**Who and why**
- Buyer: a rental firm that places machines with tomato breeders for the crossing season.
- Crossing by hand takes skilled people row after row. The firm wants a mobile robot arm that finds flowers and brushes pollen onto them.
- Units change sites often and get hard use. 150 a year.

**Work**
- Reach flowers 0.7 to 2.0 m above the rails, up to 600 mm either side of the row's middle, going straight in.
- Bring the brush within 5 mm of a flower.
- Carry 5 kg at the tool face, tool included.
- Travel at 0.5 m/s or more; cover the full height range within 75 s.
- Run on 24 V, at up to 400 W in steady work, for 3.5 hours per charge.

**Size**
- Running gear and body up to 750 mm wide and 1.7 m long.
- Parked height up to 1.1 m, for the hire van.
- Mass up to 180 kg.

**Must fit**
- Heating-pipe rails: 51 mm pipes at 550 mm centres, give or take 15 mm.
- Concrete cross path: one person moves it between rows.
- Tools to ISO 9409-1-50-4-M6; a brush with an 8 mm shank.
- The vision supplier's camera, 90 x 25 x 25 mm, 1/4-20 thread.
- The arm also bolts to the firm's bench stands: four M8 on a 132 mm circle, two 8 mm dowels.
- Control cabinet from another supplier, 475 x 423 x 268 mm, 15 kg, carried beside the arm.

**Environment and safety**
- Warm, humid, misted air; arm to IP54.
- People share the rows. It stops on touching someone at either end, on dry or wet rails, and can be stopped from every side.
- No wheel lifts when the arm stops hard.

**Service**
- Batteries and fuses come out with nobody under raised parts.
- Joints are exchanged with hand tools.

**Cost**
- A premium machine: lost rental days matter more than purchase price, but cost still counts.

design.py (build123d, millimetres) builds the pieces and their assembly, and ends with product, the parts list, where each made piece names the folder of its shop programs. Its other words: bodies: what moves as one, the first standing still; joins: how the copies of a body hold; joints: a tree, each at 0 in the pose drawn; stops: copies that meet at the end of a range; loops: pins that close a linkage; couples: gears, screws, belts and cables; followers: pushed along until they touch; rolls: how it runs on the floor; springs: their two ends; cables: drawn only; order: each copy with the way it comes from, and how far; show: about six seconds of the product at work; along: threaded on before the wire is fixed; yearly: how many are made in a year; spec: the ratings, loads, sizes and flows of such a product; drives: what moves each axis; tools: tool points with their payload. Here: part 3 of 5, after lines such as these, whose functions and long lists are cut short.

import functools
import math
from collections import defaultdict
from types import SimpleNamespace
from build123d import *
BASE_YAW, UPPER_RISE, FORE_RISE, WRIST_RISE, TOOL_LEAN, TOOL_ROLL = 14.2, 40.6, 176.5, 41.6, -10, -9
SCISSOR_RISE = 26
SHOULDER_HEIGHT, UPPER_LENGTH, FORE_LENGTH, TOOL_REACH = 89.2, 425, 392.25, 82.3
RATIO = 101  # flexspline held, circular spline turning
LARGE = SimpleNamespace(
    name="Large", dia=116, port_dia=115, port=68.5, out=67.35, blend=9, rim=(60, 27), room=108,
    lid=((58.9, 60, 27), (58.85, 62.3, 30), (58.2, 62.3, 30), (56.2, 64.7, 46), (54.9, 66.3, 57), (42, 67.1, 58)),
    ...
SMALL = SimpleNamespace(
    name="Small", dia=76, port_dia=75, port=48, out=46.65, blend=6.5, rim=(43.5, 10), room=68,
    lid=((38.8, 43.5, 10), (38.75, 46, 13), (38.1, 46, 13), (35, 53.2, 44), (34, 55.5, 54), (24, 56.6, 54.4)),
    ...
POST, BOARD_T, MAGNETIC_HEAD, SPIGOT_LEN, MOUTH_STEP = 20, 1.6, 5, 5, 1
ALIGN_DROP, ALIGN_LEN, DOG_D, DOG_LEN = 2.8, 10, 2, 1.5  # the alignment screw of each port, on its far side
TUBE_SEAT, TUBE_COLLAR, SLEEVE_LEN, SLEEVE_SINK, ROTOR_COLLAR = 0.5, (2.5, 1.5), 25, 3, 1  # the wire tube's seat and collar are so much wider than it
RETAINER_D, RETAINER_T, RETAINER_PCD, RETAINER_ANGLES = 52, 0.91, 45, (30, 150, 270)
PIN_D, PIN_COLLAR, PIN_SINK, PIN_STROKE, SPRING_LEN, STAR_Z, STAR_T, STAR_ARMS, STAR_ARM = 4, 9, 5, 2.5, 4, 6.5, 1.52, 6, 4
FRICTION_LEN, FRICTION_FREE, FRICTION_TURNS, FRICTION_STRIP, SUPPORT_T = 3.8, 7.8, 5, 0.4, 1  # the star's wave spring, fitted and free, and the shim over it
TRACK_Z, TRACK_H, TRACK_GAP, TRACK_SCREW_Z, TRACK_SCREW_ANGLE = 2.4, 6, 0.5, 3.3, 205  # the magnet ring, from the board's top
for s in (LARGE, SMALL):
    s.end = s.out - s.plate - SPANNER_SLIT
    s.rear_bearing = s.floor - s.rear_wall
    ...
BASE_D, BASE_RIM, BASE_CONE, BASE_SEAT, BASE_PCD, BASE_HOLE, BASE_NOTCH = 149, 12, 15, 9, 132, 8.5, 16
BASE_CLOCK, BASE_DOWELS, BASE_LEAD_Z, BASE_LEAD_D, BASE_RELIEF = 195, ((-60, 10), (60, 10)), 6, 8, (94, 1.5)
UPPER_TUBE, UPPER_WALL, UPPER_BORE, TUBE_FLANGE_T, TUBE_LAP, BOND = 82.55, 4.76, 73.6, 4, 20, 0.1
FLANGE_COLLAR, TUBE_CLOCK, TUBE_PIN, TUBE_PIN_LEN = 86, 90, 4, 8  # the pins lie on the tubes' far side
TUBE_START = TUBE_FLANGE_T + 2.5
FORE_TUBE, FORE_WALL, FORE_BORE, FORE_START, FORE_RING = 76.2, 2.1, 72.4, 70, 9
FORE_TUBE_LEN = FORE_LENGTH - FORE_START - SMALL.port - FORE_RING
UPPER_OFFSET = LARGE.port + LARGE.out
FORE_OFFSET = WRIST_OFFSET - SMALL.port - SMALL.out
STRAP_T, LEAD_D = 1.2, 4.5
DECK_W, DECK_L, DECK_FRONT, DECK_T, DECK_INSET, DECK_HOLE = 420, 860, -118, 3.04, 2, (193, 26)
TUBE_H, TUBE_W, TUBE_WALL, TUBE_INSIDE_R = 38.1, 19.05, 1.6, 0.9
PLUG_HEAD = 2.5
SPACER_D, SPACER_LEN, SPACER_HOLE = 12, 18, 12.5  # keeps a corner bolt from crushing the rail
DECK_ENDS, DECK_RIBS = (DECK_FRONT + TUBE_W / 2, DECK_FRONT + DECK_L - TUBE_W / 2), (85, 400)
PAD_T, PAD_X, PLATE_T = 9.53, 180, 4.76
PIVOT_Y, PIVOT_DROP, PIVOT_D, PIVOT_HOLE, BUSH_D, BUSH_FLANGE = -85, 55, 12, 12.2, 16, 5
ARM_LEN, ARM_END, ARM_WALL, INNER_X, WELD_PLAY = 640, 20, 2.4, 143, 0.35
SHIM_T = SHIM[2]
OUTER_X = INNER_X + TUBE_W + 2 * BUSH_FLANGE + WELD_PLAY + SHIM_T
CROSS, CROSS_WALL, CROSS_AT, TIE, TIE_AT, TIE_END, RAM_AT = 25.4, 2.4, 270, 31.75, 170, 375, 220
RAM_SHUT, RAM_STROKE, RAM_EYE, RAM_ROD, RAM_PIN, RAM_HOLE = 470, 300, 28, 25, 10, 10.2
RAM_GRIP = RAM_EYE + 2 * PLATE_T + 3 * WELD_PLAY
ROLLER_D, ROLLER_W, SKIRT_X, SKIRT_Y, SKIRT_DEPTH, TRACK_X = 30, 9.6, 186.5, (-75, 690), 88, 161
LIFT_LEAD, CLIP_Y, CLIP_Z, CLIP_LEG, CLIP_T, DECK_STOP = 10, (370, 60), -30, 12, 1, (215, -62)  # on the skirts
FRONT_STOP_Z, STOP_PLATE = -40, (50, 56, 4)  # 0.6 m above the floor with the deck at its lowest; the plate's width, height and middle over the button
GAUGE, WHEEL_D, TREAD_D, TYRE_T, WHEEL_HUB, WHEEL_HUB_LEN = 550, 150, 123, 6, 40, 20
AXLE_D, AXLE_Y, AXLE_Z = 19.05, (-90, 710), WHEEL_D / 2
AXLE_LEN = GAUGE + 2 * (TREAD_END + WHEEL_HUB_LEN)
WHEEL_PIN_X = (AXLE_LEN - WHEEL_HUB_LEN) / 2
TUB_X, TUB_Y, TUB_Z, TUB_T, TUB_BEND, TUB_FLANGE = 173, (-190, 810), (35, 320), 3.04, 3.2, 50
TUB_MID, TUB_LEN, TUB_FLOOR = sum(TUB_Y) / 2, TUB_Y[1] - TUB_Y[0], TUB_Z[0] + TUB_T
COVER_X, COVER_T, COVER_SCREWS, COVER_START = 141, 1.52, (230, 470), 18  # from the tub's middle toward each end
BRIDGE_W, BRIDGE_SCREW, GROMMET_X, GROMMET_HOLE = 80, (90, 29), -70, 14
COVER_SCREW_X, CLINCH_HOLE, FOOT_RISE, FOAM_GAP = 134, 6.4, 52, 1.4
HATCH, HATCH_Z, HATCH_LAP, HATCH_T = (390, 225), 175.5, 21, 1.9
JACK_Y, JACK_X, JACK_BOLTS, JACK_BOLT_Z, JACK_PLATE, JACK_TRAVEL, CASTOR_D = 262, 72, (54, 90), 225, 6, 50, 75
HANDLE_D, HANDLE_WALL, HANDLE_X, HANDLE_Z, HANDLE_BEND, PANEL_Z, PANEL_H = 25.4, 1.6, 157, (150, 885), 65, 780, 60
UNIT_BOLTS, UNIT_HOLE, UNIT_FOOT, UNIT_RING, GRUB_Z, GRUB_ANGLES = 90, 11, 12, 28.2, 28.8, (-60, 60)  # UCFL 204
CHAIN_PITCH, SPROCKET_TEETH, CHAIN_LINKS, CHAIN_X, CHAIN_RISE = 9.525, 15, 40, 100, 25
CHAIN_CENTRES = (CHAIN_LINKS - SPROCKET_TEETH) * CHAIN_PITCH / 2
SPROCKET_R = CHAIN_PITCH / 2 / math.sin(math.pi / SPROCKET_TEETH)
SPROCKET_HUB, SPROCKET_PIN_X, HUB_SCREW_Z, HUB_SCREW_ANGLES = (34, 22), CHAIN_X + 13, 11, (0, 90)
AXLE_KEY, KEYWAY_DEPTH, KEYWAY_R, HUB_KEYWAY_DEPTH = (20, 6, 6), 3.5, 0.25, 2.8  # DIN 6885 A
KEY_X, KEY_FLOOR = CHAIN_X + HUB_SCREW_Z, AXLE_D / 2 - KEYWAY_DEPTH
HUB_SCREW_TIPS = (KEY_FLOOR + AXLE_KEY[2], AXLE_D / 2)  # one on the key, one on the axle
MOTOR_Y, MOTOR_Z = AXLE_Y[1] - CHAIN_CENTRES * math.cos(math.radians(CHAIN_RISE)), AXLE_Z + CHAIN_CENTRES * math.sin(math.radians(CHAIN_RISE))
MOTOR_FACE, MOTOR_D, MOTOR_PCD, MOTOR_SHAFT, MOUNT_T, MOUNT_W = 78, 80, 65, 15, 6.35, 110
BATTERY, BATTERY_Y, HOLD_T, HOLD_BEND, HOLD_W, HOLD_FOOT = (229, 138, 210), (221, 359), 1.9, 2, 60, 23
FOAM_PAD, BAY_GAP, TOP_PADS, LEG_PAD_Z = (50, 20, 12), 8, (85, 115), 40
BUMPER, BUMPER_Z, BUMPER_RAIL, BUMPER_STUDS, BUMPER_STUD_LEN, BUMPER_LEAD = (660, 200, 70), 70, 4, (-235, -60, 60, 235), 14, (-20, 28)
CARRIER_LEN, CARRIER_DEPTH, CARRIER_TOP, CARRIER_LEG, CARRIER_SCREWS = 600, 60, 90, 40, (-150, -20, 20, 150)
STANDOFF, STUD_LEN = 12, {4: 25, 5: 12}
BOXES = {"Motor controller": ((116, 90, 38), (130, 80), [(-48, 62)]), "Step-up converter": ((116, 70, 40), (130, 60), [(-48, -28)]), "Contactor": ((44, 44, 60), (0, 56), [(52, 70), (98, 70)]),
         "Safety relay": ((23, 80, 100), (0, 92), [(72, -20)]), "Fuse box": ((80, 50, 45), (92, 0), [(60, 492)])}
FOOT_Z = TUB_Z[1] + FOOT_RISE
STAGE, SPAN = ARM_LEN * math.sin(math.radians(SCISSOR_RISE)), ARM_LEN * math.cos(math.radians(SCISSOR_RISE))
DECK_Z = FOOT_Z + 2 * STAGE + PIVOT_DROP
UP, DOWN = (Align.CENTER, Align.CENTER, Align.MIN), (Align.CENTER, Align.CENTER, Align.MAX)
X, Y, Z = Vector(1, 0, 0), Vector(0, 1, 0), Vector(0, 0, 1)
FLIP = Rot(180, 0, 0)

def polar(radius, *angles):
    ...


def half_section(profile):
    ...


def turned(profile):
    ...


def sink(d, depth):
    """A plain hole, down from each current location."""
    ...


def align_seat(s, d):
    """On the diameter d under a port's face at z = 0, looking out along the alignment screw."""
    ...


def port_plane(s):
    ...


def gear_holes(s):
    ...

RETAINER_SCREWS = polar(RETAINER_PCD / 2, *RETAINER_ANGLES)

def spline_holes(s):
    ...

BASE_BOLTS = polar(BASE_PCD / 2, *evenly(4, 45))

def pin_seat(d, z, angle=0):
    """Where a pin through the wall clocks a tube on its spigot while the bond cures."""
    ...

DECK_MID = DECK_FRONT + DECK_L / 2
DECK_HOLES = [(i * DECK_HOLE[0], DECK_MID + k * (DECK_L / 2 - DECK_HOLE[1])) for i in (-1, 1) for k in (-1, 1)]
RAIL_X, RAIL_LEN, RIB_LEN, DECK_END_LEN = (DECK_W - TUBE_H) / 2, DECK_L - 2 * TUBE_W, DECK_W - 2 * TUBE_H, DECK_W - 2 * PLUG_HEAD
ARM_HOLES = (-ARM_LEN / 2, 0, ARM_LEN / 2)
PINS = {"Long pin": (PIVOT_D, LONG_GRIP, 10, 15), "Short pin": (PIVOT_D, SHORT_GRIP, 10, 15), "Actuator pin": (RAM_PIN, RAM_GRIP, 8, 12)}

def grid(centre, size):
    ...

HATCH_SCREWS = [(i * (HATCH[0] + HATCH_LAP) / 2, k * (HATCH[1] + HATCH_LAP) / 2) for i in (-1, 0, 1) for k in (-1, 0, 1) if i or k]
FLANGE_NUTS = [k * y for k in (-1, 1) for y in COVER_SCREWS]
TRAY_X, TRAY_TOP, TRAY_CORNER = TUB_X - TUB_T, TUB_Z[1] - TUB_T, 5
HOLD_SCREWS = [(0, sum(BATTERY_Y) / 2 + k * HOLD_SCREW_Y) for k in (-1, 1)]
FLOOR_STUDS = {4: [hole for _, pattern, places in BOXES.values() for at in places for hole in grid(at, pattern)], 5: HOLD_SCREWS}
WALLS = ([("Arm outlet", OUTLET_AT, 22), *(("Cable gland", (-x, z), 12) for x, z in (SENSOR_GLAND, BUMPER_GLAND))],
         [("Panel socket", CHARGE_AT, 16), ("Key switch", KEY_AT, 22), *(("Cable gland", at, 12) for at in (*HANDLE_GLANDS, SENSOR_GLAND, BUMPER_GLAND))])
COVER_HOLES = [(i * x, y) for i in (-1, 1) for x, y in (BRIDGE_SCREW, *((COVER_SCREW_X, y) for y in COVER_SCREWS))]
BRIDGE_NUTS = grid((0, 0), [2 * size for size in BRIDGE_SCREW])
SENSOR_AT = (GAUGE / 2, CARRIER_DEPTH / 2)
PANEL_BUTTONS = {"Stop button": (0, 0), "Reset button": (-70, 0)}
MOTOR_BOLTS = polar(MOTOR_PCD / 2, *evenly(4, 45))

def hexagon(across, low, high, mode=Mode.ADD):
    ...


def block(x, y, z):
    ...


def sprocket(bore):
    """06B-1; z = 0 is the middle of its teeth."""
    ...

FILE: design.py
def make_axle_sprocket():
    """As sold, with a keyway and two set screws."""
    blank = sprocket(AXLE_D)
    with BuildPart() as wheel:
        add(blank)
        Box(AXLE_D / 2 + HUB_KEYWAY_DEPTH, AXLE_KEY[1], 2 * SPROCKET_HUB[1], align=(Align.MIN, Align.CENTER, Align.CENTER), mode=Mode.SUBTRACT)
        with Locations(*[Rot(0, 0, a) * Location(Plane((SPROCKET_HUB[0] / 2, 0, HUB_SCREW_Z), z_dir=X)) for a in HUB_SCREW_ANGLES]):
            sink(6, SPROCKET_HUB[0] / 2)
    return wheel.part


def make_axle_key():
    with BuildPart() as key:
        with BuildSketch():
            SlotOverall(*AXLE_KEY[:2])
        extrude(amount=AXLE_KEY[2])
        chamfer(key.edges().filter_by(Plane.XY), 0.3)
    return key.part


def make_chain():
    """From the axle's sprocket at the origin to the motor's along x."""
    run, step = CHAIN_CENTRES / CHAIN_PITCH, 360 / SPROCKET_TEETH
    half = [(k * CHAIN_PITCH, SPROCKET_R) if k <= run else (CHAIN_CENTRES + polar(SPROCKET_R, 90 - (k - run) * step)[0][0], polar(SPROCKET_R, 90 - (k - run) * step)[0][1]) for k in range(CHAIN_LINKS // 2)]
    with BuildPart() as chain:
        with BuildSketch(Plane.XY.offset(2.9), Plane.XY.offset(-5.4)):
            with Locations((CHAIN_CENTRES / 2, 0)):
                SlotCenterToCenter(CHAIN_CENTRES, 2 * SPROCKET_R + 8.2)
                SlotCenterToCenter(CHAIN_CENTRES, 2 * SPROCKET_R - 8.2, mode=Mode.SUBTRACT)
        extrude(amount=2.5)
        with Locations(*half, *((CHAIN_CENTRES - x, -y) for x, y in half)):
            Cylinder(3.175, 6)
    return chain.part


def make_travel_motor():
    """z = 0 is the face on the mount."""
    with BuildPart() as motor:
        revolve(half_section([(0, -195), (MOTOR_D - 4, -195, 4), (MOTOR_D - 4, -70), (MOTOR_D, -70), (MOTOR_D, 0), (30, 0), (30, 4), (MOTOR_SHAFT + 0.1, 4), (MOTOR_SHAFT + 0.1, -25), (0, -25)]), Axis.Z)
        with Locations(*MOTOR_BOLTS):
            sink(6, 13)
    return motor.part


def make_travel_shaft():
    with BuildPart() as shaft:
        revolve(half_section([(0, -24.9), (MOTOR_SHAFT, -24.9), (MOTOR_SHAFT, CHAIN_X - MOTOR_FACE + 22, 0.5), (0, CHAIN_X - MOTOR_FACE + 22)]), Axis.Z)
        with Locations(Plane((0, 0, SPROCKET_PIN_X - MOTOR_FACE), z_dir=X)):
            Hole(3)
    return shaft.part


def make_battery():
    with BuildPart() as battery:
        Box(*BATTERY, align=UP)
        chamfer(battery.edges().filter_by(Plane.XY), 2.5)
        with Locations(*[(k * 75, 0, BATTERY[2]) for k in (-1, 1)]):
            Cylinder(8, 6, align=UP)
    return battery.part


def make_battery_pad():
    """Drawn as it lies squeezed"""
    return block(*FOAM_PAD[:2], BAY_GAP + 0.5)


def make_bumper_rail():
    """z = 0 is its back, and y points up."""
    with BuildPart() as rail:
        Box(BUMPER[0], BUMPER[2], BUMPER_RAIL, align=UP)
        with Locations(*[(x, 0) for x in BUMPER_STUDS]):
            Cylinder(3, BUMPER_STUD_LEN, align=DOWN)
    return rail.part


def make_bumper_cushion():
    """Its contacts open in the first 15 mm, and it then gives 140 more under 250 N."""
    with BuildPart() as cushion:
        with BuildSketch(Plane.XY.offset(BUMPER_RAIL)):
            Rectangle(BUMPER[0], BUMPER[2])
        extrude(amount=BUMPER[1] - BUMPER_RAIL)
        fillet(cushion.edges().group_by(Axis.Z)[-1].filter_by(Axis.X), 25)
    return cushion.part


def footed(name):
    """A case on a 3 mm foot with holes for M4."""
    size, pattern, _ = BOXES[name]
    with BuildPart() as case:
        Box(max(pattern[0] + 10, size[0]), max(pattern[1] + 10, size[1]), 3, align=UP)
        Box(*size, align=UP)
        with Locations(*grid((0, 0), pattern)):
            Hole(2.25)
    return case.part


JACK_Z = (140, 300)


def make_castor_jack():
    """Its plate lies on x = 0, and z = 0 is the floor. The handwheel's screw winds the leg down."""
    with BuildPart() as jack:
        with Locations((0, 0, JACK_BOLT_Z)):
            Box(JACK_PLATE, JACK_BOLTS[0] + 22, JACK_BOLTS[1] + 22, align=(Align.MIN, Align.CENTER, Align.CENTER))
            Box(JACK_X - 14, 6, JACK_BOLTS[1] - 20, align=(Align.MIN, Align.CENTER, Align.CENTER))
        with Locations((JACK_X, 0, JACK_Z[0])):
            Cylinder(16, JACK_Z[1] - JACK_Z[0], align=UP)
            Cylinder(12.6, JACK_Z[1] - JACK_Z[0] - 10, align=UP, mode=Mode.SUBTRACT)
        with Locations((JACK_X, 0, JACK_Z[1])):
            Cylinder(8, 12, align=UP)
            with Locations((0, 0, 12)):
                Torus(29, 6)
                Cylinder(29, 4)
        with Locations(*[Plane((JACK_PLATE, y, z), z_dir=X) for y, z in grid((0, JACK_BOLT_Z), JACK_BOLTS)]):
            sink(9, JACK_PLATE)
    return jack.part


def make_castor_leg():
    """Wound up, clear of the pipes, with its swivel castor trailing."""
    hub, trail = TUB_Z[0] + CASTOR_D / 2, 22
    with BuildPart() as leg:
        with BuildSketch(Plane.YZ.offset(JACK_X)):
            Polygon((-22, JACK_Z[0] - 16), (trail - 12, hub - 10), (trail + 12, hub - 10), (26, JACK_Z[0] - 16), align=None)
        extrude(amount=17, both=True)
        with Locations((JACK_X, 0, JACK_Z[0] - 19)):
            Box(28, CASTOR_D, CASTOR_D, align=DOWN, mode=Mode.SUBTRACT)
        with Locations(Plane((JACK_X, trail, hub), z_dir=X)):
            Cylinder(CASTOR_D / 2, 25)
            Cylinder(6, 38)
        with Locations((JACK_X, 0, JACK_Z[0])):
            Cylinder(26, 16, align=DOWN)
            Cylinder(12.5, 120, align=UP)
    return leg.part


def make_cable_gland():
    with BuildPart() as gland:
        revolve(half_section([(0, -8), (12, -8), (12, 5.5), (16.7, 5.5), (16.7, 17), (12, 22), (0, 22)]), Axis.Z)
        hexagon(15, 0, 3.5)
        Hole(2.6)
    return gland.part


def make_cable_clip():
    """The cable runs along y over the origin, the screw stands at +x."""
    r = LIFT_LEAD / 2 + CLIP_T
    with BuildPart() as clip:
        with BuildSketch(Plane.XZ):
            Rectangle(CLIP_LEG + 6, 2 * CLIP_T, align=Align.MIN)
            with Locations((0, r)):
                Circle(r)
                Circle(LIFT_LEAD / 2, mode=Mode.SUBTRACT)
        extrude(amount=6, both=True)
        with Locations((CLIP_LEG, 0)):
            Hole(2.65)
    return clip.part


def make_scissor_tie():
    """Round a scissor arm, along x, and the cable on its top."""
    with BuildPart() as band:
        for grow, mode in ((STRAP_T, Mode.ADD), (0, Mode.SUBTRACT)):
            with BuildSketch(Plane.YZ):
                with Locations((0, LIFT_LEAD / 2)):
                    RectangleRounded(TUBE_W + 2 * grow, TUBE_H + LIFT_LEAD + 2 * grow, ARM_WALL + TUBE_INSIDE_R + grow)
            extrude(amount=2.4, both=True, mode=mode)
    return band.part


def make_tube_plug():
    """z = 0 is the tube's end."""
    with BuildPart() as cap:
        with BuildSketch():
            RectangleRounded(TUBE_W, TUBE_W, TUBE_WALL + TUBE_INSIDE_R)
        extrude(amount=PLUG_HEAD)
        chamfer(cap.edges().group_by(Axis.Z)[-1], 0.8)
        with BuildSketch():
            RectangleRounded(*[TUBE_W - 2 * TUBE_WALL + 0.04] * 2, TUBE_INSIDE_R)
        extrude(amount=-11)
    return cap.part

def make_handle_plug():
    """z = 0 is the tube's lower end."""
    shank = HANDLE_D - 2 * HANDLE_WALL + 0.08
    return turned([(0, -PLUG_HEAD), (HANDLE_D - 0.4, -PLUG_HEAD, 0.8), (HANDLE_D - 0.4, 0), (shank, 0), (shank, 11, 1), (0, 11)])


def sleeve(seat, bore, outside, length):
    """A strain relief: its shank is squeezed into its seat below z = 0."""
    shank, low = 1.04 * seat[0], 0.5 - seat[1]
    return turned([(bore, low), (shank, low), (shank, 0), (outside, 0), (outside, length / 2), (bore + 1.5, length), (bore, length)])


# Key switch for a 22 mm panel hole
KEY_SWITCH_BEZEL = 30  # bezel diameter
KEY_SWITCH_RIM = 9  # bezel height above the panel
KEY_SWITCH_FACE = 19  # diameter of the turning part in the bezel
KEY_SWITCH_TALL = 42  # highest point above the panel
KEY_SWITCH_DRAWN = 45
KEY_SWITCH_PANEL = 2  # panel thickness that the nut is drawn for
KEY_SWITCH_BLOCKS = 1  # contact blocks, side by side
KEY_SWITCH_DEPTH = 45  # depth behind the panel's front, without wires


def make_key_switch_head():
    with BuildPart() as head:
        with Locations((0, 0, KEY_SWITCH_RIM / 2)):
            Cylinder(KEY_SWITCH_BEZEL / 2, KEY_SWITCH_RIM)
        chamfer(head.edges().group_by(Axis.Z)[-1], 1.5)
        with Locations((0, 0, -8)):
            Cylinder(11, 16)  # M22 barrel through the panel
        with Locations((0, 11.5, -0.4 * KEY_SWITCH_PANEL)):
            Box(3, 2.4, 0.8 * KEY_SWITCH_PANEL)  # lug that sits in the hole's notch
        with Locations((0, 0, KEY_SWITCH_RIM / 2 + 1)):
            Cylinder(KEY_SWITCH_FACE / 2 + 0.15, KEY_SWITCH_RIM - 2, mode=Mode.SUBTRACT)  # pocket for the turning part
        with Locations((0, 0, -9)):
            Cylinder(8, 14, mode=Mode.SUBTRACT)
    return head.part


def make_key_switch_nut():
    with BuildPart() as nut:
        with Locations((0, 0, -KEY_SWITCH_PANEL - 2.5)):
            Cylinder(14.3, 5)
            Cylinder(11, 5, mode=Mode.SUBTRACT)
            with PolarLocations(14.6, 12):
                Cylinder(1.2, 5, mode=Mode.SUBTRACT)  # grips for the ring spanner
    return nut.part


def make_key_switch_lock():
    with BuildPart() as lock:
        with Locations((0, 0, KEY_SWITCH_RIM / 2 + 1.75)):
            Cylinder(KEY_SWITCH_FACE / 2, KEY_SWITCH_RIM - 0.5)
        chamfer(lock.edges().group_by(Axis.Z)[-1], 0.6)
        with Locations((0, 0, (KEY_SWITCH_RIM + KEY_SWITCH_TALL) / 2 - 6)):
            Box(2, 8, KEY_SWITCH_TALL - KEY_SWITCH_RIM - 12)  # the key's blade
        with BuildSketch(Plane.YZ):
            with Locations((0, KEY_SWITCH_TALL - 10)):
                RectangleRounded(24, 20, 7)
            with Locations((0, KEY_SWITCH_TALL - 5)):
                Circle(2.5, mode=Mode.SUBTRACT)  # for a key ring
        extrude(amount=1, both=True)
    return lock.part.rotate(Axis.Z, KEY_SWITCH_DRAWN)


def make_key_switch_contacts():
    deep = KEY_SWITCH_DEPTH - 20
    with BuildPart() as block:
        with Locations((0, 0, -16)):
            Box(30, 34, 8)  # carrier, clamped on the barrel
        with Locations((0, 0, -14)):
            Cylinder(11.05, 4, mode=Mode.SUBTRACT)
        with Locations((0, 0, -20 - deep / 2)):
            with GridLocations(20, 1, KEY_SWITCH_BLOCKS, 1):
                Box(9.8, 40, deep)
        with Locations((0, 0, -KEY_SWITCH_DEPTH)):
            with GridLocations(20, 30, KEY_SWITCH_BLOCKS, 2):
                Cylinder(3.3, 8, mode=Mode.SUBTRACT)
        with Locations((0, 0, -KEY_SWITCH_DEPTH + 3)):
            with GridLocations(20, 30, KEY_SWITCH_BLOCKS, 2):
                Cylinder(2.9, 2)  # terminal screws
                with Locations((0, 0, -1)):
                    Box(5, 0.8, 1.2, mode=Mode.SUBTRACT)
        with Locations((0, 0, -KEY_SWITCH_DEPTH + 8)):
            with GridLocations(20, 40, KEY_SWITCH_BLOCKS, 2):
                Box(5, 8, 4, mode=Mode.SUBTRACT)  # wire entries
    return block.part


# ---- Where every copy stands, what moves with it, and the order of assembly ----
PLACES, BODIES, JOINS, JOINTS, COUPLES, DRIVES, STOPS, SPRINGS, LOOPS, FOLLOWERS, ORDER = defaultdict(list), defaultdict(list, chassis=[]), [], [], [], [], [], [], [], [], []


def fit(piece, body, *places):
    """Adds copies of a piece to a body, and gives their names."""
    names = [f"{piece}-{len(PLACES[piece]) + k + 1}" for k in range(len(places))]
    PLACES[piece] += places
    BODIES[body] += names
    return names


def xyz(v):
    return [round(c, 4) for c in v]


def spot(frame, *point):
    return xyz((frame * Pos(*point)).position)


def way(frame, direction=Z):
    return xyz((frame * Pos(direction)).position - frame.position)


def frame(origin, z_dir, x_dir=None):
    return Location(Plane(origin, x_dir=x_dir, z_dir=z_dir))


def put(names, direction=None, travel=40, **words):
    return {"put": names, **({"from": xyz(direction), "travel": travel} if direction else {}), **words}


def group(name, *steps):
    ORDER.append({"group": name, "steps": list(steps)})
    return ["@" + name]


def join(how, base, *others):
    JOINS.extend([other, base[0], how] for names in others for other in names)


def joint(name, on, moves, at, axis, kind="hinge", **words):
    JOINTS.append({"name": name, "type": kind, "on": on, "moves": moves, "at": xyz(at), "axis": xyz(axis), **words})


# Screws without a lock nut get threadlocker, but for those of the lids, the covers and the hatches.
# Port screws have over two diameters of thread and take 3 N m (M4) or 1.3 N m (M3), gear screws 2.1 or 1.1 N m: the castings bear that as cast
SCREWS = {"Large gear screw": "ISO4762 M4x25", "Small gear screw": "ISO4762 M3x20", "Ring set screw": "ISO4026 M3x5",
          "Large output screw": "ISO4762 M4x20", "Small output screw": "ISO4762 M3x16", "Retainer screw": "ISO7380 M3x6", "Cap screw": "ISO7380 M3x8",
          "Lid screw": "ISO7380 M3x8", "Long lid screw": "ISO7380 M3x12", "Tube screw": "ISO4762 M4x12",
          "Base bolt": "ISO4762 M8x20", "Tool board screw": "ISO7380 M3x10", "Coupling screw": "ISO4762 M6x12", "Palm screw": "ISO4762 M4x16", "Grip motor screw": "ISO4762 M2x6",
          "Tip screw": "ISO4762 M3x16", "Bar screw": "ISO4762 M6x40", "Bracket screw": "ISO7380 M3x6", "Head screw": "ISO7380 M6x10", "Corner bolt": "ISO4017 M8x35",
          "Bearing bolt": "ISO4017 M10x30", "Axle set screw": "ISO4026 M6x6", "Motor screw": "ISO4762 M6x16", "Cover screw": "ISO7380 M5x10",
          "Jack bolt": "ISO4017 M8x20", "Clip screw": "ISO7380 M5x6"}
BOTH, LIFTED = (-1, 1), [0, 0, 300]


def through_panel(piece, body, at, d, thickness, *way_in):
    """A button, socket or sensor from the front, and its nut from behind."""
    return [put(fit(piece, body, at), way(at), 60), put(fit(f"Panel nut M{d}", body, at * Pos(0, 0, -thickness) * FLIP), path=[way(at, -55 * Z), *way_in])]


# Chassis: the tray, its sides, lugs, tracks, motor mount and handle are MIG welded
tray = fit("Chassis tray", "chassis", Pos())
sides = fit("Chassis side", "chassis", Pos(0, TUB_MID), Pos(0, TUB_MID) * Rot(0, 0, 180))
FOOT_LUG_X = OUTER_X - TUBE_W / 2 - BUSH_FLANGE - SHIM_T - WELD_PLAY - PAD_T / 2
foot_lugs = fit("Foot lug", "chassis", *(frame((k * FOOT_LUG_X - PAD_T / 2, PIVOT_Y, FOOT_Z), X, -Y) for k in (1, -1)))
tracks = fit("Roller track", "chassis", *(frame((k * (TRACK_X + PLATE_T / 2) - PLATE_T / 2, 0, TUB_Z[1]), X, Y) for k in (1, -1)))
mount = fit("Motor mount", "chassis", frame((MOTOR_FACE, MOTOR_Y, MOTOR_Z), X, Y))
battery_stops = fit("Cross tube", "chassis", *(Pos(k * ((BATTERY[0] + CROSS) / 2 + BAY_GAP), sum(BATTERY_Y) / 2, TUB_FLOOR + CROSS / 2) * Rot(0, 0, 90) for k in BOTH))
join("weld", tray, sides, mount, battery_stops)
studs = [c for d, spots in FLOOR_STUDS.items() for c in fit(f"Stud M{d}", "chassis", *(Pos(x, y, TUB_Z[0]) for x, y in spots))]
join("press", tray, studs)
ORDER += [put(tray), put(studs, -Z, 15), put(mount, Z, 300), put(battery_stops, Z, 300)]
HATCHES = [frame((k * TUB_X, TUB_MID, HATCH_Z), k * X, k * Y) for k in (1, -1)]
for k, hand in enumerate((1, -1)):
    cover_nuts = fit("Clinch nut", "chassis", *(Pos(hand * COVER_SCREW_X, TUB_MID + y, TRAY_TOP) * FLIP for y in FLANGE_NUTS))
    hatch_nuts = fit("Clinch nut", "chassis", *(HATCHES[k] * Pos(x, y, -TUB_T) * FLIP for x, y in HATCH_SCREWS))
    join("press", sides[k:], cover_nuts, hatch_nuts)
    join("weld", sides[k:], foot_lugs[k:k + 1], tracks[k:k + 1])
    ORDER.append(put(group(f"chassis side {k + 1}", put(sides[k:k + 1]), put(cover_nuts, -Z, 5), put(hatch_nuts, -hand * X, 5)), hand * X, 60))
BRIDGE = Pos(0, TUB_MID, TRAY_TOP)
bridge, bridge_nuts, grommet = fit("Cover bridge", "chassis", BRIDGE), fit("Clinch nut", "chassis", *(BRIDGE * Pos(x, y) * FLIP for x, y in BRIDGE_NUTS)), fit("Grommet", "chassis", BRIDGE * Pos(GROMMET_X, 0))
join("weld", bridge, sides)
join("press", bridge, bridge_nuts)
join("snap", bridge, grommet)
ORDER.append(put(group("cover bridge", put(bridge), put(bridge_nuts, -Z, 5)), Z, 30))
HANDLE_Y = TUB_Y[1] + HANDLE_D / 2
PANEL = frame((0, HANDLE_Y + TUB_T / 2, PANEL_Z), Y, -X)
handle, handle_panel = fit("Push handle", "chassis", Pos(0, HANDLE_Y)), fit("Handle panel", "chassis", PANEL * Pos(0, 0, -TUB_T))
join("weld", handle, tray, handle_panel)
handle_plugs = fit("Handle plug", "chassis", *(Pos(k * HANDLE_X, HANDLE_Y, HANDLE_Z[0]) for k in BOTH))
join("press", handle, handle_plugs)
ORDER += [put(foot_lugs, Z), put(tracks, Z), put(handle, Y), put(handle_panel, Y), put(handle_plugs, -Z, 15), put(grommet, Z, 10)]
ENDS = {end: Pos(0, y) * Rot(0, 0, turn) for end, y, turn in zip(("front", "rear"), TUB_Y, (180, 0))}
BUMPER_AT, SENSOR = frame((0, CARRIER_DEPTH, BUMPER_Z), Y, -X), Pos(*SENSOR_AT, CARRIER_TOP - TUB_T) * FLIP
for end, at in ENDS.items():
    carrier, carrier_nuts = fit("Bumper carrier", "chassis", at), fit("Clinch nut", "chassis", *(at * frame((x, TUB_T, BUMPER_Z), Y) for x in CARRIER_SCREWS))
    bumper, outward = fit("Bumper rail", "chassis", at * BUMPER_AT) + fit("Bumper cushion", "chassis", at * BUMPER_AT), Vector(way(at, Y))
    join("press", carrier, carrier_nuts)
    ORDER += [put(group(end + " bumper", put(carrier), put(carrier_nuts, outward, 5), *through_panel("Row-end sensor", "chassis", at * SENSOR, 18, TUB_T), put(bumper, outward, 20),
                        put(fit("Lock nut M6", "chassis", *(at * BUMPER_AT * Pos(x, 0, -TUB_T) * FLIP for x in BUMPER_STUDS)), path=[xyz(-14 * outward), [0, 0, -30]])), outward, 40),
              *(put(fit("Cover screw", "chassis", at * frame((x, -TUB_T, BUMPER_Z), -Y)), path=[xyz(-20 * outward), way(at, -x / 4 * X), LIFTED]) for x in CARRIER_SCREWS)]

MOTOR, AXLE_SPROCKET = frame((MOTOR_FACE, MOTOR_Y, MOTOR_Z), X, Y), frame((CHAIN_X, AXLE_Y[1], AXLE_Z), X, Z)
travel_motor, travel_shaft = fit("Travel motor", "chassis", MOTOR), fit("Travel motor shaft", "motor shaft", MOTOR)
sprockets = fit("Motor sprocket", "motor shaft", MOTOR * Pos(0, 0, CHAIN_X - MOTOR_FACE)), fit("Axle sprocket", "rear axle", AXLE_SPROCKET)
sprocket_pin = fit("Sprocket pin", "motor shaft", frame((SPROCKET_PIN_X, MOTOR_Y - SPROCKET_HUB[0] / 2, MOTOR_Z), Y))
join("press", travel_shaft, sprocket_pin)
join("press", sprockets[0], sprocket_pin)
ORDER += [put(travel_motor + travel_shaft, path=[[-46, 0, 0], [0, 0, 60], [43, 0, 0], LIFTED]),
          put(fit("Motor screw", "chassis", *(MOTOR * Pos(x, y, MOUNT_T) for x, y in MOTOR_BOLTS)), X, 20), put(sprockets[0], path=[[28, 0, 0], [0, 0, 70], [-40, 0, 0], LIFTED]), put(sprocket_pin, Y)]
# Both axles are rigid, for the pipes
WHEELS = []
for body, y in zip(("front axle", "rear axle"), AXLE_Y):
    set_screws = []
    for k in BOTH:
        at, upright = (frame((k * TUB_X, y, AXLE_Z), k * X, x_dir) for x_dir in (Y, Z))
        unit, insert = fit("Bearing unit", "chassis", at), fit("Bearing insert", body, upright)
        ORDER += [put(unit + insert, k * X), put(fit("Bearing bolt", "chassis", *(at * Pos(i * UNIT_BOLTS / 2, 0, UNIT_FOOT) for i in BOTH)), k * X, 35),
                  put(fit("Lock nut M10", "chassis", *(at * Pos(i * UNIT_BOLTS / 2, 0, -TUB_T) * FLIP for i in BOTH)), path=[[-k * 56, 0, 0], LIFTED])]
        for grub in (upright * Rot(0, 0, a) * frame((AXLE_D / 2 + 6, 0, GRUB_Z), X) for a in GRUB_ANGLES):
            set_screws.append(put(fit("Axle set screw", body, grub), way(grub), 22))
    axle = fit("Axle", body, Pos(0, y, AXLE_Z))
    ORDER += [put(sprockets[1], Z, 300)] * (body == "rear axle") + [put(axle, -X, AXLE_LEN), *set_screws]
    if body == "rear axle":
        ORDER.append(put(fit("Axle key", body, Pos(KEY_X, y, AXLE_Z + KEY_FLOOR)), Z, 20, aside={sprockets[1][0]: [SPROCKET_HUB[1] + 5, 0, 0]}))
        for grub in (AXLE_SPROCKET * Rot(0, 0, a) * frame((tip + 6, 0, HUB_SCREW_Z), X) for a, tip in zip(HUB_SCREW_ANGLES, HUB_SCREW_TIPS)):
            ORDER.append(put(fit("Axle set screw", body, grub), way(grub), 22))
    for k in BOTH:
        at = frame((k * GAUGE / 2, y, AXLE_Z), k * X, Z)
        wheel, tyre, pin = fit("Rail wheel", body, at), fit("Tyre", body, at), fit("Wheel pin", body, Pos(k * WHEEL_PIN_X, y, AXLE_Z - WHEEL_HUB / 2))
        join("overmould", wheel, tyre)
        join("press", axle, pin)
        join("press", wheel, pin)
        WHEELS.append([body, tyre[0]])
        ORDER += [put(group(wheel[0].lower(), put(wheel), put(tyre, k * X, 120)), k * X, 120), put(pin, Z, 45)]
    joint(body, "chassis", body, (0, y, AXLE_Z), -X)
chain = fit("Chain", "chassis", frame((CHAIN_X, AXLE_Y[1], AXLE_Z), X, (0, MOTOR_Y - AXLE_Y[1], MOTOR_Z - AXLE_Z)))
joint("motor shaft", "chassis", "motor shaft", MOTOR.position, -X)
COUPLES.append({"follows": "motor shaft", "drive": "rear axle", "between": sprockets[0] + sprockets[1], "belt": chain[0]})
DRIVES.append({"joint": "rear axle", "by": travel_motor + travel_shaft, "rated": 13, "peak": 30, "speed": 600, "brake": True})
# The chain is laid on open and closed by its connecting link
ORDER += [put(chain, in_place="wound"), put(fit("Standoff", "chassis", *(Pos(x, y, TUB_FLOOR) for x, y in FLOOR_STUDS[4])), Z, 25),
          *(put(fit(piece, "chassis", *(Pos(x, y, TUB_FLOOR + STANDOFF) for x, y in places)), Z, 300) for piece, (_, _, places) in BOXES.items()),
          put(fit("Lock nut M4", "chassis", *(Pos(x, y, TUB_FLOOR + STANDOFF + 3) for x, y in FLOOR_STUDS[4])), Z, 10)]
for k, stop in zip(BOTH, battery_stops):
    stop_pads = fit("Battery pad", "chassis", *(frame((k * (BATTERY[0] / 2 + BAY_GAP), y, TUB_FLOOR + CROSS / 2), -k * X, Y) for y in BATTERY_Y))
    join("glue", [stop], stop_pads)
    ORDER.append(put(stop_pads, path=[[-k * 10, 0, 0], LIFTED]))
# On the path between the rows four screw jacks lift the rail wheels by 15 mm, and the trolley is pushed across and lined up on their swivel castors
for k, end in ((k, end) for k in BOTH for end in BOTH):
    at, name = Pos(k * TUB_X, TUB_MID + end * JACK_Y) * Rot(0, 0, 90 - 90 * k), f"{'front' if end < 0 else 'rear'} {'left' if k < 0 else 'right'} castor"
    jack, bolts = fit("Castor jack", "chassis", at) + fit("Castor leg", name, at), grid((0, JACK_BOLT_Z), JACK_BOLTS)
    ORDER += [put(jack, k * X, 60), put(fit("Jack bolt", "chassis", *(at * frame((JACK_PLATE, y, z), X) for y, z in bolts)), k * X, 25),
              put(fit("Lock nut M8", "chassis", *(at * frame((-TUB_T, y, z), -X) for y, z in bolts)), path=[[-k * 56, 0, 0], LIFTED])]
    joint(name, "chassis", name, spot(at, JACK_X, 0, JACK_Z[0]), -Z, "slide", range=[0, JACK_TRAVEL], holds_by=jack)
for piece, at in PANEL_BUTTONS.items():
    ORDER += through_panel(piece, "chassis", PANEL * Pos(*at), 22, TUB_T)
for y, out, wall in zip(TUB_Y, (-Y, Y), WALLS):
    for piece, (x, z), d in wall:
        at = frame((x, y, z), out, Z.cross(out))
        if piece == "Key switch":
            key = fit("Key switch head", "chassis", at) + fit("Key switch lock", "key", at)
            ORDER += [put(key, out, 30), put(fit("Key switch nut", "chassis", at * Pos(0, 0, KEY_SWITCH_PANEL - TUB_T)), path=[xyz(-20 * out), LIFTED]), put(fit("Key switch contacts", "chassis", at), path=[xyz(-20 * out), LIFTED])]
            joint("key", "chassis", "key", at.position, out, range=[-90, 0], holds_by=key)
        else:
            ORDER += through_panel(piece, "chassis", at, d, TUB_T, LIFTED)

# Scissor: four MIG welded frames, two stages
CROSS_Y, FAR_Y, MID_Z, TOP_Z = PIVOT_Y + SPAN / 2, PIVOT_Y + SPAN, FOOT_Z + STAGE, FOOT_Z + 2 * STAGE
SCISSOR, frames, left_arms = {}, {}, {}
for body, level, slope, tie in (("lower outer", 0.5, 1, -TIE_AT), ("lower inner", 0.5, -1, RAM_AT), ("upper inner", 1.5, -1, -RAM_AT), ("upper outer", 1.5, 1, TIE_AT)):
    at = SCISSOR[body] = frame((0, CROSS_Y, FOOT_Z + level * STAGE), Z, Y) * Rot(0, -slope * SCISSOR_RISE, 0)
    x, side = OUTER_X if slope > 0 else INNER_X, math.copysign(1, tie)
    if slope > 0:
        arms = fit("Outer scissor arm", body, *(at * Pos(0, k * x) * Rot(0, 0, 90 + 90 * side) for k in BOTH))
        across, lugs = fit("Tie tube", body, *(at * Pos(along, 0) * Rot(0, 0, 90) for along in (tie, -side * TIE_END))), []
    else:
        arms = fit("Scissor arm", body, *(at * Pos(0, k * x) for k in BOTH))
        across = fit("Cross tube", body, *(at * Pos(i * side * CROSS_AT, 0) * Rot(0, 0, 90) for i in (1, -1)))
        lugs = fit("Actuator lug", body, *(at * frame((tie, k * (RAM_EYE / 2 + WELD_PLAY + PLATE_T / 2) - PLATE_T / 2, 0), Y, side * Z) for k in BOTH))
        join("weld", across, lugs)
    left_arms[body] = arms[1:], at * Pos(0, x)
    steps = [put(across[:1]), *([put(lugs, way(at, -side * X), 20)] if lugs else []), put(arms[:1], X), put(across[1:], -X), put(arms[1:], -X)]
    for arm, k in zip(arms, BOTH):
        bushes = fit("Pivot bush", body, *(at * frame((s, k * (x - slope * TUBE_W / 2), 0), -slope * k * Y) for s in ARM_HOLES))
        join("weld", [arm], across)
        join("press", [arm], bushes)
        steps.append(put(bushes, slope * k * X, 25))
    frames[body] = group(body + " frame", *steps)


def shims(body, x, y, z, entry=-Z):
    """One on each side, from x outward."""
    return [put(fit("Shim", body, frame((k * x, y, z), k * X)), entry, 30) for k in BOTH]


def pinned(piece, body, x, y, z, sides=BOTH):
    """Pins with their heads outboard at x, and their washers and nuts."""
    _, grip, m, _ = PINS[piece]
    steps = []
    for k in sides:
        at = frame((k * x, y, z), k * X)
        steps += [put(fit(piece, body, at), k * X, 70), put(fit(f"Washer M{m}", body, at * Pos(0, 0, -grip) * FLIP), -k * X, 16), put(fit(f"Lock nut M{m}", body, at * Pos(0, 0, -grip - m / 5) * FLIP), -k * X, 16)]
    return steps


def outer_pins(piece, body, y, z):
    """Through an outer arm, with a shim at its bush's flange and one under the head."""
    return shims(body, OUTER_FLANGE - SHIM_T, y, z, Z) + shims(body, OUTER_FACE, y, z, Z) + pinned(piece, body, OUTER_FACE + SHIM_T + WELD_PLAY, y, z)


def rolling(body, x, z):
    inner, outer = x + SHIM_T + WELD_PLAY, x + SHIM_T + WELD_PLAY + ROLLER_W
    return [*(put(fit(piece, body, frame((k * at, FAR_Y, z), k * X)), k * X, 25) for piece, at in (("Shim", x), ("Roller", inner), ("Shim", outer)) for k in BOTH),
            *pinned("Short pin", body, outer + SHIM_T + WELD_PLAY, FAR_Y, z)]


OUTER_FACE, OUTER_FLANGE, INNER_FACE, INNER_FLANGE = OUTER_X + TUBE_W / 2, OUTER_X - TUBE_W / 2 - BUSH_FLANGE, INNER_X - TUBE_W / 2, INNER_X + TUBE_W / 2 + BUSH_FLANGE
RAM_FOOT, RAM_HEAD = Vector(spot(SCISSOR["lower inner"], RAM_AT, 0, 0)), Vector(spot(SCISSOR["upper inner"], -RAM_AT, 0, 0))
RAM_WAY, RAM_OUT = (RAM_HEAD - RAM_FOOT).normalized(), (RAM_HEAD - RAM_FOOT).length - RAM_SHUT
RAM = frame(RAM_FOOT, RAM_WAY, X.cross(RAM_WAY))
ram = fit("Actuator body", "actuator", RAM) + fit("Actuator rod", "actuator rod", RAM * Pos(0, 0, RAM_SHUT + RAM_OUT))
ORDER += [put(frames["lower outer"], (0, -0.5, 0.866), 400), *outer_pins("Short pin", "lower outer", PIVOT_Y, FOOT_Z),
          put(frames["lower inner"], Z, 400), *outer_pins("Long pin", "lower outer", CROSS_Y, FOOT_Z + STAGE / 2), *rolling("lower inner", INNER_FLANGE, FOOT_Z),
          put(ram, RAM_WAY, 200), *pinned("Actuator pin", "lower inner", RAM_GRIP / 2, RAM_FOOT.Y, RAM_FOOT.Z, (1,)),
          put(frames["upper inner"], Z, 400), *outer_pins("Long pin", "lower outer", FAR_Y, MID_Z),
          put(frames["upper outer"], Z, 400), *outer_pins("Long pin", "upper outer", CROSS_Y, MID_Z + STAGE / 2), *outer_pins("Long pin", "upper outer", PIVOT_Y, MID_Z),
          *pinned("Actuator pin", "upper inner", RAM_GRIP / 2, RAM_HEAD.Y, RAM_HEAD.Z, (1,))]

# Deck: MIG welded under its plate
DECK = Pos(0, 0, DECK_Z)
RAIL_Z = -DECK_T - TUBE_W / 2
deck = fit("Deck plate", "deck", DECK * Pos(0, 0, -DECK_T))
rails = fit("Deck rail", "deck", *(DECK * frame((k * RAIL_X, DECK_MID, RAIL_Z), Z, -k * Y) for k in BOTH))
ends, ribs = (fit(piece, "deck", *(DECK * Pos(0, y, RAIL_Z) for y in ys)) for piece, ys in (("Deck end", DECK_ENDS), ("Deck rib", DECK_RIBS)))
pad = fit("Arm pad", "deck", DECK * Pos(0, 0, -DECK_T - PAD_T))
skirts = fit("Deck skirt", "deck", *(DECK * frame((k * (SKIRT_X + PLATE_T / 2) - PLATE_T / 2, 0, 0), X, Y) for k in BOTH))
LUG_X = (INNER_FACE - SHIM_T - WELD_PLAY - PLATE_T / 2, INNER_FLANGE + SHIM_T + WELD_PLAY + PLATE_T / 2)
lugs = fit("Deck lug", "deck", *(frame((k * x - PLATE_T / 2, PIVOT_Y, TOP_Z), X, Y) for k in BOTH for x in LUG_X))
join("weld", deck, rails, ends, ribs, pad, lugs)
for k in (0, 1):
    join("weld", rails[k:], ends, ribs, skirts[k:k + 1])
join("weld", pad, ends[:1], ribs[:1])
stop_plate = fit("Stop plate", "deck", DECK * frame((0, DECK_FRONT, FRONT_STOP_Z), -Y, X))
join("weld", ends[:1], stop_plate)
welded_deck = group("deck", put(deck), put(lugs, -Z), put(ends + ribs, -Z), put(pad, -Z), put(rails, -Z), put(skirts, -Z), put(stop_plate, -Y))
corner = DECK * Pos(*DECK_HOLES[0])
under_rail = corner * Pos(0, 0, -DECK_T - TUBE_WALL - SPACER_LEN)
dowels = fit("Base dowel", "deck", *(DECK * Pos(x, y, -10) for x, y in BASE_DOWELS))
join("press", pad, dowels)
ORDER += [put(welded_deck, Z, 120), *shims("deck", INNER_FACE - SHIM_T, PIVOT_Y, TOP_Z, -Y), *shims("deck", INNER_FLANGE, PIVOT_Y, TOP_Z, -Y),
          *pinned("Short pin", "deck", LUG_X[1] + PLATE_T / 2 + WELD_PLAY / 2, PIVOT_Y, TOP_Z), *rolling("upper outer", OUTER_FACE, TOP_Z),
          put(fit("Washer M8", "deck", corner), Z), put(fit("Corner bolt", "deck", corner * Pos(0, 0, 1.6)), Z), put(fit("Spacer", "deck", under_rail), -Z, 35),
          put(fit("Lock nut M8", "deck", under_rail * FLIP), -Z, 15), put(dowels, Z, 15)]
for k in BOTH:
    plugs = fit("Tube plug", "deck", *(DECK * frame((k * DECK_END_LEN / 2, y, RAIL_Z), k * X, Y) for y in DECK_ENDS))
    JOINS += [[cap, end, "press"] for cap, end in zip(plugs, ends)]
    ORDER += [put(plugs, k * X, 15), *through_panel("Stop button", "deck", DECK * frame((k * (SKIRT_X + PLATE_T), *DECK_STOP), k * X), 22, PLATE_T)]
ORDER += through_panel("Stop button", "deck", DECK * frame((0, DECK_FRONT - PLATE_T, FRONT_STOP_Z), -Y), 22, PLATE_T)
# The deck's cable is clipped to the left skirt and tied along two arms, so that it only bends at their pins
CLIPS = [DECK * frame((-SKIRT_X - PLATE_T, y, CLIP_Z), -X, -Z) for y in CLIP_Y]
ORDER += [put(fit("Cable clip", "deck", *CLIPS), -X, 20), put(fit("Clip screw", "deck", *(at * Pos(CLIP_LEG, 0, 2 * CLIP_T) for at in CLIPS)), -X, 15)]
TIES_AT = {"upper inner": (-200, 40, 230), "lower outer": (220, 40, -240)}
for body, spots in TIES_AT.items():
    bands = fit("Scissor tie", body, *(left_arms[body][1] * Pos(along, 0) for along in spots))
    join("tie", left_arms[body][0], bands)
    ORDER.append(put(bands, in_place="tied"))
# The batteries go in through the right hatch, over their stops
THROUGH_HATCH = [[0, 0, CROSS + 2], [360, 0, 0]]
STRAP_AT = Pos(0, sum(BATTERY_Y) / 2, TUB_FLOOR)
hold_down = fit("Battery strap", "chassis", STRAP_AT)
top_pads = fit("Battery pad", "chassis", *(STRAP_AT * Pos(0, k * y, BATTERY[2] + BAY_GAP) * FLIP for k in BOTH for y in TOP_PADS))
leg_pads = fit("Battery pad", "chassis", *(STRAP_AT * frame((0, k * (BATTERY[1] + BAY_GAP), LEG_PAD_Z), -k * Y, X) for k in BOTH))
join("glue", hold_down, top_pads, leg_pads)
ORDER += [*(put(fit("Battery", "chassis", Pos(0, y, TUB_FLOOR)), path=THROUGH_HATCH) for y in BATTERY_Y),
          put(group("battery strap", put(hold_down), put(top_pads + leg_pads, X, HOLD_W + 10)), path=THROUGH_HATCH),
          put(fit("Lock nut M5", "chassis", *(Pos(x, y, TUB_FLOOR + HOLD_T) for x, y in HOLD_SCREWS)), Z)]
# Each cover slides in over its own end of the tub, under the finished scissor
for turn in (180, 0):
    at = Pos(0, TUB_MID, TUB_Z[1]) * Rot(0, 0, turn)
    slid_out = [[0, 0, 2], way(at, TUB_LEN / 2 * Y)]
    ORDER += [put(fit("Cover gasket", "chassis", at), path=slid_out), put(fit("Chassis cover", "chassis", at * Pos(0, 0, FOAM_GAP)), path=slid_out),
              put(fit("Cover screw", "chassis", *(at * Pos(x, y, FOAM_GAP + COVER_T) for x, y in COVER_HOLES)), Z, 12)]
for at in HATCHES:
    ORDER += [put(fit("Hatch gasket", "chassis", at), way(at), 10), put(fit("Side hatch", "chassis", at * Pos(0, 0, FOAM_GAP)), way(at), 10),
              put(fit("Cover screw", "chassis", *(at * Pos(x, y, FOAM_GAP + HATCH_T) for x, y in HATCH_SCREWS)), way(at), 12)]
joint("scissor foot", "chassis", "lower outer", (0, PIVOT_Y, FOOT_Z), X)
joint("lower cross", "lower outer", "lower inner", (0, CROSS_Y, FOOT_Z + STAGE / 2), X)
joint("scissor knee", "lower outer", "upper inner", (0, FAR_Y, MID_Z), X)
joint("upper cross", "upper inner", "upper outer", (0, CROSS_Y, MID_Z + STAGE / 2), X)
joint("deck pin", "upper inner", "deck", (0, PIVOT_Y, TOP_Z), X)
joint("actuator foot", "lower inner", "actuator", RAM_FOOT, X)
joint("lift", "actuator", "actuator rod", RAM_HEAD, RAM_WAY, "slide", range=[round(-RAM_OUT, 1), round(RAM_STROKE - RAM_OUT, 1)])
LOOPS += [{"between": ["chassis", "lower inner"], "type": "slot", "at": [0, FAR_Y, FOOT_Z], "axis": [1, 0, 0], "along": [0, 1, 0]},
          {"between": ["lower inner", "upper outer"], "at": [0, PIVOT_Y, MID_Z], "axis": [1, 0, 0]},
          {"between": ["deck", "upper outer"], "type": "slot", "at": [0, FAR_Y, TOP_Z], "axis": [1, 0, 0], "along": [0, 1, 0]},
          {"between": ["actuator rod", "upper inner"], "at": xyz(RAM_HEAD), "axis": [1, 0, 0]}]
# 2.5 kN lifts the deck from its lowest, with payload and control box; the controller cuts off at 3 kN. The scissor has no guard.
DRIVES.append({"joint": "lift", "by": ram, "rated": 6000, "peak": 6000, "speed": 5, "brake": True})


# Arm: the frames of its six joints
def rising(angle):
    return X.rotate(Axis.Y, -angle)


ARM = DECK * Rot(0, 0, BASE_YAW)
SHOULDER = Vector(0, -UPPER_OFFSET, SHOULDER_HEIGHT)
ELBOW = SHOULDER + rising(UPPER_RISE) * UPPER_LENGTH
FORE_ROOT = ELBOW + Y * (UPPER_OFFSET - FORE_OFFSET)
WRIST_1 = FORE_ROOT + rising(FORE_RISE) * FORE_LENGTH
WRIST_2 = WRIST_1 - Y * (SMALL.out + SMALL.port)
WRIST_3 = WRIST_2 + rising(WRIST_RISE) * (SMALL.out + SMALL.port)
TOOL_WAY = rising(WRIST_RISE + 90).rotate(Axis((0, 0, 0), rising(WRIST_RISE)), TOOL_LEAN)
AXES = [ARM * frame(*f) for f in (((0, 0, SHOULDER_HEIGHT), Z, -Y), (SHOULDER, -Y, rising(UPPER_RISE)), (ELBOW, -Y, -rising(UPPER_RISE)),
                                  (WRIST_1, Y, -rising(FORE_RISE)), (WRIST_2, -rising(WRIST_RISE), Y), (WRIST_3, -TOOL_WAY, -rising(WRIST_RISE)))]
COUNTERPART = ARM * frame(FORE_ROOT, Y, rising(FORE_RISE))
TOOL = ARM * frame(WRIST_3 + TOOL_WAY * TOOL_REACH, TOOL_WAY, rising(WRIST_RISE)) * Rot(0, 0, TOOL_ROLL)
AXIS_NAMES = ("base", "shoulder", "elbow", "wrist 1", "wrist 2", "wrist 3")
LINKS = ("deck", "shoulder link", "upper arm", "forearm", "wrist link 1", "wrist link 2", "tool")
SIZES = (LARGE,) * 3 + (SMALL,) * 3
CASES, OUTPUTS = [LINKS[k] for k in (1, 2, 2, 3, 4, 5)], [LINKS[k] for k in (0, 1, 3, 4, 5, 6)]
# Each output flange is clocked to the holes of what it is screwed to
OUTPUT_AT = [frame(at.position, way(at), x) for at, x in zip(AXES, (way(Rot(0, 0, BASE_CLOCK), X), way(AXES[0]), way(COUNTERPART, X), way(AXES[4]), way(AXES[5]), way(TOOL, X)))]
FROM_UPRIGHT = (BASE_YAW, UPPER_RISE - 90, FORE_RISE - UPPER_RISE, FORE_RISE - WRIST_RISE - 180, -TOOL_LEAN, -TOOL_ROLL)


def port_screws(s, body, flange):
    """Under the heads lies the keyhole plate whose face is the frame's z = 0."""
    return fit(f"{s.name} port screw", body, *(flange * Pos(x, y, s.plate) for x, y in polar(s.port_pcd / 2, *s.port_screws)))

def module(k):
    """Builds one joint aside; gives its steps."""
    s, at, out_at, name, case, out = SIZES[k], AXES[k], OUTPUT_AT[k], AXIS_NAMES[k], CASES[k], OUTPUTS[k]
    rotor, catch, up, down = name + " rotor", name + " brake pin", way(at), way(at, -Z)

    def sized(piece, body, *places):
        return fit(f"{s.name} {piece}", body, *places)

    def bearing(holder, z):
        return sized("bearing outer ring", holder, at * Pos(0, 0, z)) + sized("bearing inner ring", rotor, at * Pos(0, 0, z))

    housing_, shaft, magnets, stack = sized("housing", case, at), sized("motor shaft", rotor, at), sized("rotor", rotor, at), sized("stator", case, at)
    windings = sized("end winding", case, at * Pos(0, 0, s.stack_top), at * Pos(0, 0, s.stack_z) * FLIP)
    rear, front = bearing(case, s.rear_bearing), bearing(out, s.front_bearing)
    plate_, seal = sized("seal plate", case, at), sized("shaft seal", case, at * Pos(0, 0, s.gear_seat))
    cam, hat, spline = sized("wave generator", rotor, at), sized("flexspline", case, at), sized("circular spline", out, out_at)
    gear = cam + hat + spline + sized("outer race", case, at) + sized("inner race", out, out_at)
    flange, wires = sized("output flange", out, out_at), sized("wire tube", out, out_at * Pos(0, 0, s.hub_end))
    pin_at = at * Pos(*polar(s.pin_circle, s.pin_angle)[0], s.floor)
    spring, pin = fit("Brake spring", case, pin_at), fit("Brake pin", catch, pin_at)
    collar, star = sized("brake collar", rotor, at), sized("brake star", name + " star", at * Pos(0, 0, s.floor + STAR_Z) * Rot(0, 0, s.pin_angle + 180 / STAR_ARMS))
    friction, support = sized("friction spring", rotor, at * Pos(0, 0, s.star_top)), sized("brake shim", rotor, at * Pos(0, 0, s.clip_z - SUPPORT_T))
    track_at = at * Pos(0, 0, s.board_top + TRACK_Z) * Rot(0, 0, TRACK_SCREW_ANGLE)
    disc, track = sized("code disc", rotor, at), sized("magnet ring", out, track_at)
    board, coil = sized("drive board", case, at * Pos(0, 0, s.board_z)), fit("Brake coil", case, pin_at * Pos(0, 0, POST + BOARD_T))
    plunger, guide = fit("Brake plunger", name + " plunger", pin_at * Pos(0, 0, POST + BOARD_T)), sized("tube guide", case, at * Pos(0, 0, s.board_top))
    lead_sleeve = sized("lead sleeve", case, at * Pos(*polar(s.lead_circle, s.lead_angle)[0], s.floor - SLEEVE_SINK))  # keeps the motor's leads off the star
    retained = [put(fit("Bearing retainer", case, at * Pos(0, 0, s.rear_bearing - RETAINER_T)), down, 80),
                put(fit("Retainer screw", case, *(at * Pos(x, y, s.rear_bearing - RETAINER_T) * FLIP for x, y in RETAINER_SCREWS)), down, 80)] if s is LARGE else []
    under = fit("Optical read head", case, at * Pos(s.optical_head, 0, s.board_z) * FLIP)
    over = fit("Magnetic read head", case, at * Pos(s.magnetic_head, 0, s.board_top))
    over += [c for use, (x, y, a) in s.sockets.items() for c in fit(use.split()[-1].capitalize() + " socket", case, at * Pos(x, y, s.board_top) * Rot(0, 0, a))]
    posts = [[at * Pos(x, y, z) for x, y in polar(s.post_circle, *s.posts)] for z in (s.floor, s.board_top)]
    join("glue", housing_, stack, lead_sleeve, plate_)  # the seal plate is bedded in sealant
    join("press", housing_, rear[:1])
    join("glue", shaft, magnets, disc)
    join("press", shaft, cam, rear[1:], front[1:], collar)
    join("press", plate_, seal)
    join("press", flange, wires)
    join("press", board, guide)
    join("solder", board, coil, under, over)
    joint(name, LINKS[k], LINKS[k + 1], at.position, up, range=[round(turn - FROM_UPRIGHT[k], 1) for turn in (-360, 360)])
    joint(rotor, case, rotor, at.position, up)
    joint(name + " solenoid", case, name + " plunger", pin_at.position, up, "slide", range=[0, PIN_STROKE], holds_by=coil + plunger)
    joint(name + " brake", case, catch, pin_at.position, up, "slide", range=[0, PIN_STROKE])
    FOLLOWERS.append({"joint": name + " brake", "between": pin + plunger, "toward": 1})
    # The star turns with the shaft, and slips, dry, only when the pin stops it. Its spring is squeezed by 4 mm, so the stack's 0.4 of scatter moves the force by a tenth;
    # the shim is then chosen at the slip test, from 0.5 to 1.5 thick, for 1.5 to 1.7 N m in a large joint and 0.23 to 0.26 N m in a small one.
    # That holds 151 and 23 N m against 114 and 11 of weight and payload, and a stop gives 245 and 38 N m at most, under the gears' momentary 284 and 54
    joint(name + " brake clutch", rotor, name + " star", at.position, up, holds_by=friction + star)
    turns_case = case == LINKS[k + 1]
    COUPLES.append({"follows": rotor, "drive": name, "ratio": -RATIO if turns_case else RATIO, "between": cam + (hat if turns_case else spline), "unit": True})
    DRIVES.append({"joint": name, "by": stack + magnets, "rated": s.rated, "peak": s.peak, "speed": 180, "brake": True})
    STOPS.extend([{"joint": name + " brake", "at": 0, "between": pin + housing_}, {"joint": name + " brake", "at": PIN_STROKE, "between": pin + coil}])
    SPRINGS.append({"copy": spring[0], "from": [case, spot(pin_at, 0, 0, 0)], "to": [catch, spot(pin_at, 0, 0, SPRING_LEN)]})
    rotor_group = group(rotor, put(shaft), put(magnets, down, 70))
    plate_group = group(name + " seal plate", put(plate_), put(seal, down, 10))
    flange_group = group(name + " output", put(flange), put(sized("preload spring", out, at * Pos(0, 0, s.flange_floor)), up, 20), put(wires, down, 125))
    board_group = group(name + " board", put(board), put(under, down, 10), put(over, up, 10), put(coil + plunger, up, 10), put(guide, up, 10))
    # No press fit goes through a bearing's balls: a sleeve backs the rear inner ring as the shaft goes in, and both ends of the shaft stay open to an anvil
    # while cam, brake collar and front bearing (by its inner ring) are pressed on. The output flange then slides over that bearing's outer ring
    return [put(housing_), put(lead_sleeve, up, 60), put(rear, down, 80), *retained, put(stack + windings, down, 80),
            put(rotor_group, down, 100), put(plate_group, down, 50), put(gear, down, 50),
            put(sized("gear screw", case, *(at * Pos(x, y, s.gear_head) * FLIP for x, y in gear_holes(s))), down), put(collar, up, 60), put(front, down, 20), put(flange_group, down, 120),
            put(sized("output screw", out, *(out_at * Pos(x, y, s.counterbore_depth - s.out - SPIGOT_LEN) * FLIP for x, y in spline_holes(s))), down, 25),
            put(spring, up, 60), put(pin, up, 60), put(star, up, 60), put(friction, up, 60), put(support, up, 60),
            put(sized("circlip", rotor, at * Pos(0, 0, s.clip_z)), up, 60), put(disc, up, 60), put(fit("Post", case, *posts[0]), up, 60), put(board_group, up, 50),
            put(fit("Post", case, *posts[1]), up, 50), put(track, up, 30),
            put(fit("Ring set screw", out, track_at * frame((s.tube / 2 + 5, 0, TRACK_SCREW_Z), X)), way(track_at, X), 7)]


def aligned(s, body, face):
    """The dog point enters the spigot's hole: it sets the joint's zero and locks the twist."""
    seat = face * align_seat(s, s.spigot + 2 * (ALIGN_LEN - DOG_LEN))
    return put(fit("Alignment screw", body, seat), way(seat), 140)


def twisted(names, s, body, face, sense):
    """Heads into the keyholes, a twist to the slots' ends, then the alignment screw. sense: 1 if the keyholes move, -1 if the screws do.
    The screws stand half a turn proud for this; an open spanner tightens them through the gap that the slide ring then covers"""
    return [put(names, way(face, sense * Z), 30, turn={"at": xyz(face.position), "axis": way(face), "angle": -sense * s.twist}), aligned(s, body, face)]


def tube_pins(body, link, *seats):
    pins = fit("Tube pin", body, *(seat * Pos(0, 0, -TUBE_PIN_LEN) for seat in seats))
    join("press", link, pins)
    return put(pins, way(seats[0]), 10)


FACES = [at * Pos(0, 0, -s.out) for at, s in zip(OUTPUT_AT, SIZES)]
base, lead_in = fit("Base", "deck", DECK), fit("Base cable sleeve", "deck", DECK * frame((0, BASE_D / 2, BASE_LEAD_Z), Y))
join("press", base, lead_in)
ORDER += [put(base, Z), put(fit("Base bolt", "deck", *(DECK * Pos(x, y, BASE_SEAT) for x, y in BASE_BOLTS)), Z), put(lead_in, Y, 20), put(port_screws(LARGE, "deck", FACES[0]), Z)]
base_joint, shoulder_joint = group("base joint", *module(0), put(port_screws(LARGE, LINKS[1], FACES[1]), way(FACES[1]))), group("shoulder joint", *module(1))
ORDER += twisted(group("base and shoulder", put(base_joint), *twisted(shoulder_joint, LARGE, LINKS[1], FACES[1], 1)), LARGE, "deck", FACES[0], 1)
PORTS = [AXES[k] * Location(port_plane(LARGE)) for k in (1, 2)]
TUBE_ENDS = [port * Rot(0, 0, TUBE_CLOCK) for port in PORTS]
tube_flanges, upper_tube = fit("Tube flange", "upper arm", *TUBE_ENDS), fit("Upper arm tube", "upper arm", TUBE_ENDS[0] * Pos(0, 0, TUBE_START) * Rot(0, 0, TUBE_CLOCK))
join("glue", upper_tube, tube_flanges)
upper_pins = tube_pins("upper arm", upper_tube, *(pin_at * pin_seat(UPPER_TUBE, TUBE_START + TUBE_LAP / 2, TUBE_CLOCK) for pin_at in TUBE_ENDS))
tube_screws = [[put(fit("Tube screw", "upper arm", end * Pos(x, y, TUBE_FLANGE_T)), path=[way(end, 90 * Z), way(end, Vector(x, y))]) for x, y in polar(LARGE.port_pcd / 2, *LARGE.port_screws)] for end in TUBE_ENDS]
ORDER += [put(group("upper arm tube", put(upper_tube), *(put([f], way(end, -Z), 25) for f, end in zip(tube_flanges, TUBE_ENDS)), upper_pins), way(TUBE_ENDS[0])),
          aligned(LARGE, "upper arm", PORTS[0]), *tube_screws[0]]
ORDER += [put(group("elbow joint", *module(2)), way(TUBE_ENDS[0])), aligned(LARGE, "upper arm", PORTS[1]), *tube_screws[1]]
FORE_END, FORE_AT = AXES[3] * Location(port_plane(SMALL)), COUNTERPART * frame((FORE_START, 0, 0), X, Z)
counterpart, fore_tube, fore_end = fit("Elbow counterpart", "forearm", COUNTERPART), fit("Forearm tube", "forearm", FORE_AT), fit("Forearm end", "forearm", FORE_END)
join("glue", fore_tube, counterpart, fore_end)
fore_pins = tube_pins("forearm", fore_tube, *(FORE_AT * pin_seat(FORE_TUBE, z) for z in (TUBE_LAP / 2, FORE_TUBE_LEN - TUBE_LAP / 2)))
ORDER += twisted(group("forearm", put(counterpart), put(fore_tube, way(FORE_AT), 25), put(fore_end, way(FORE_AT), 25), fore_pins, put(port_screws(LARGE, "forearm", FACES[2]), way(FACES[2]))),
                 LARGE, "forearm", FACES[2], -1)
wrists = [group(AXIS_NAMES[k] + " joint", *module(k), put(port_screws(SMALL, CASES[k], face), way(face))) for k, face in ((3, FORE_END), (4, FACES[3]), (5, FACES[4]))]
ORDER += twisted(wrists[0], SMALL, CASES[3], FORE_END, -1)
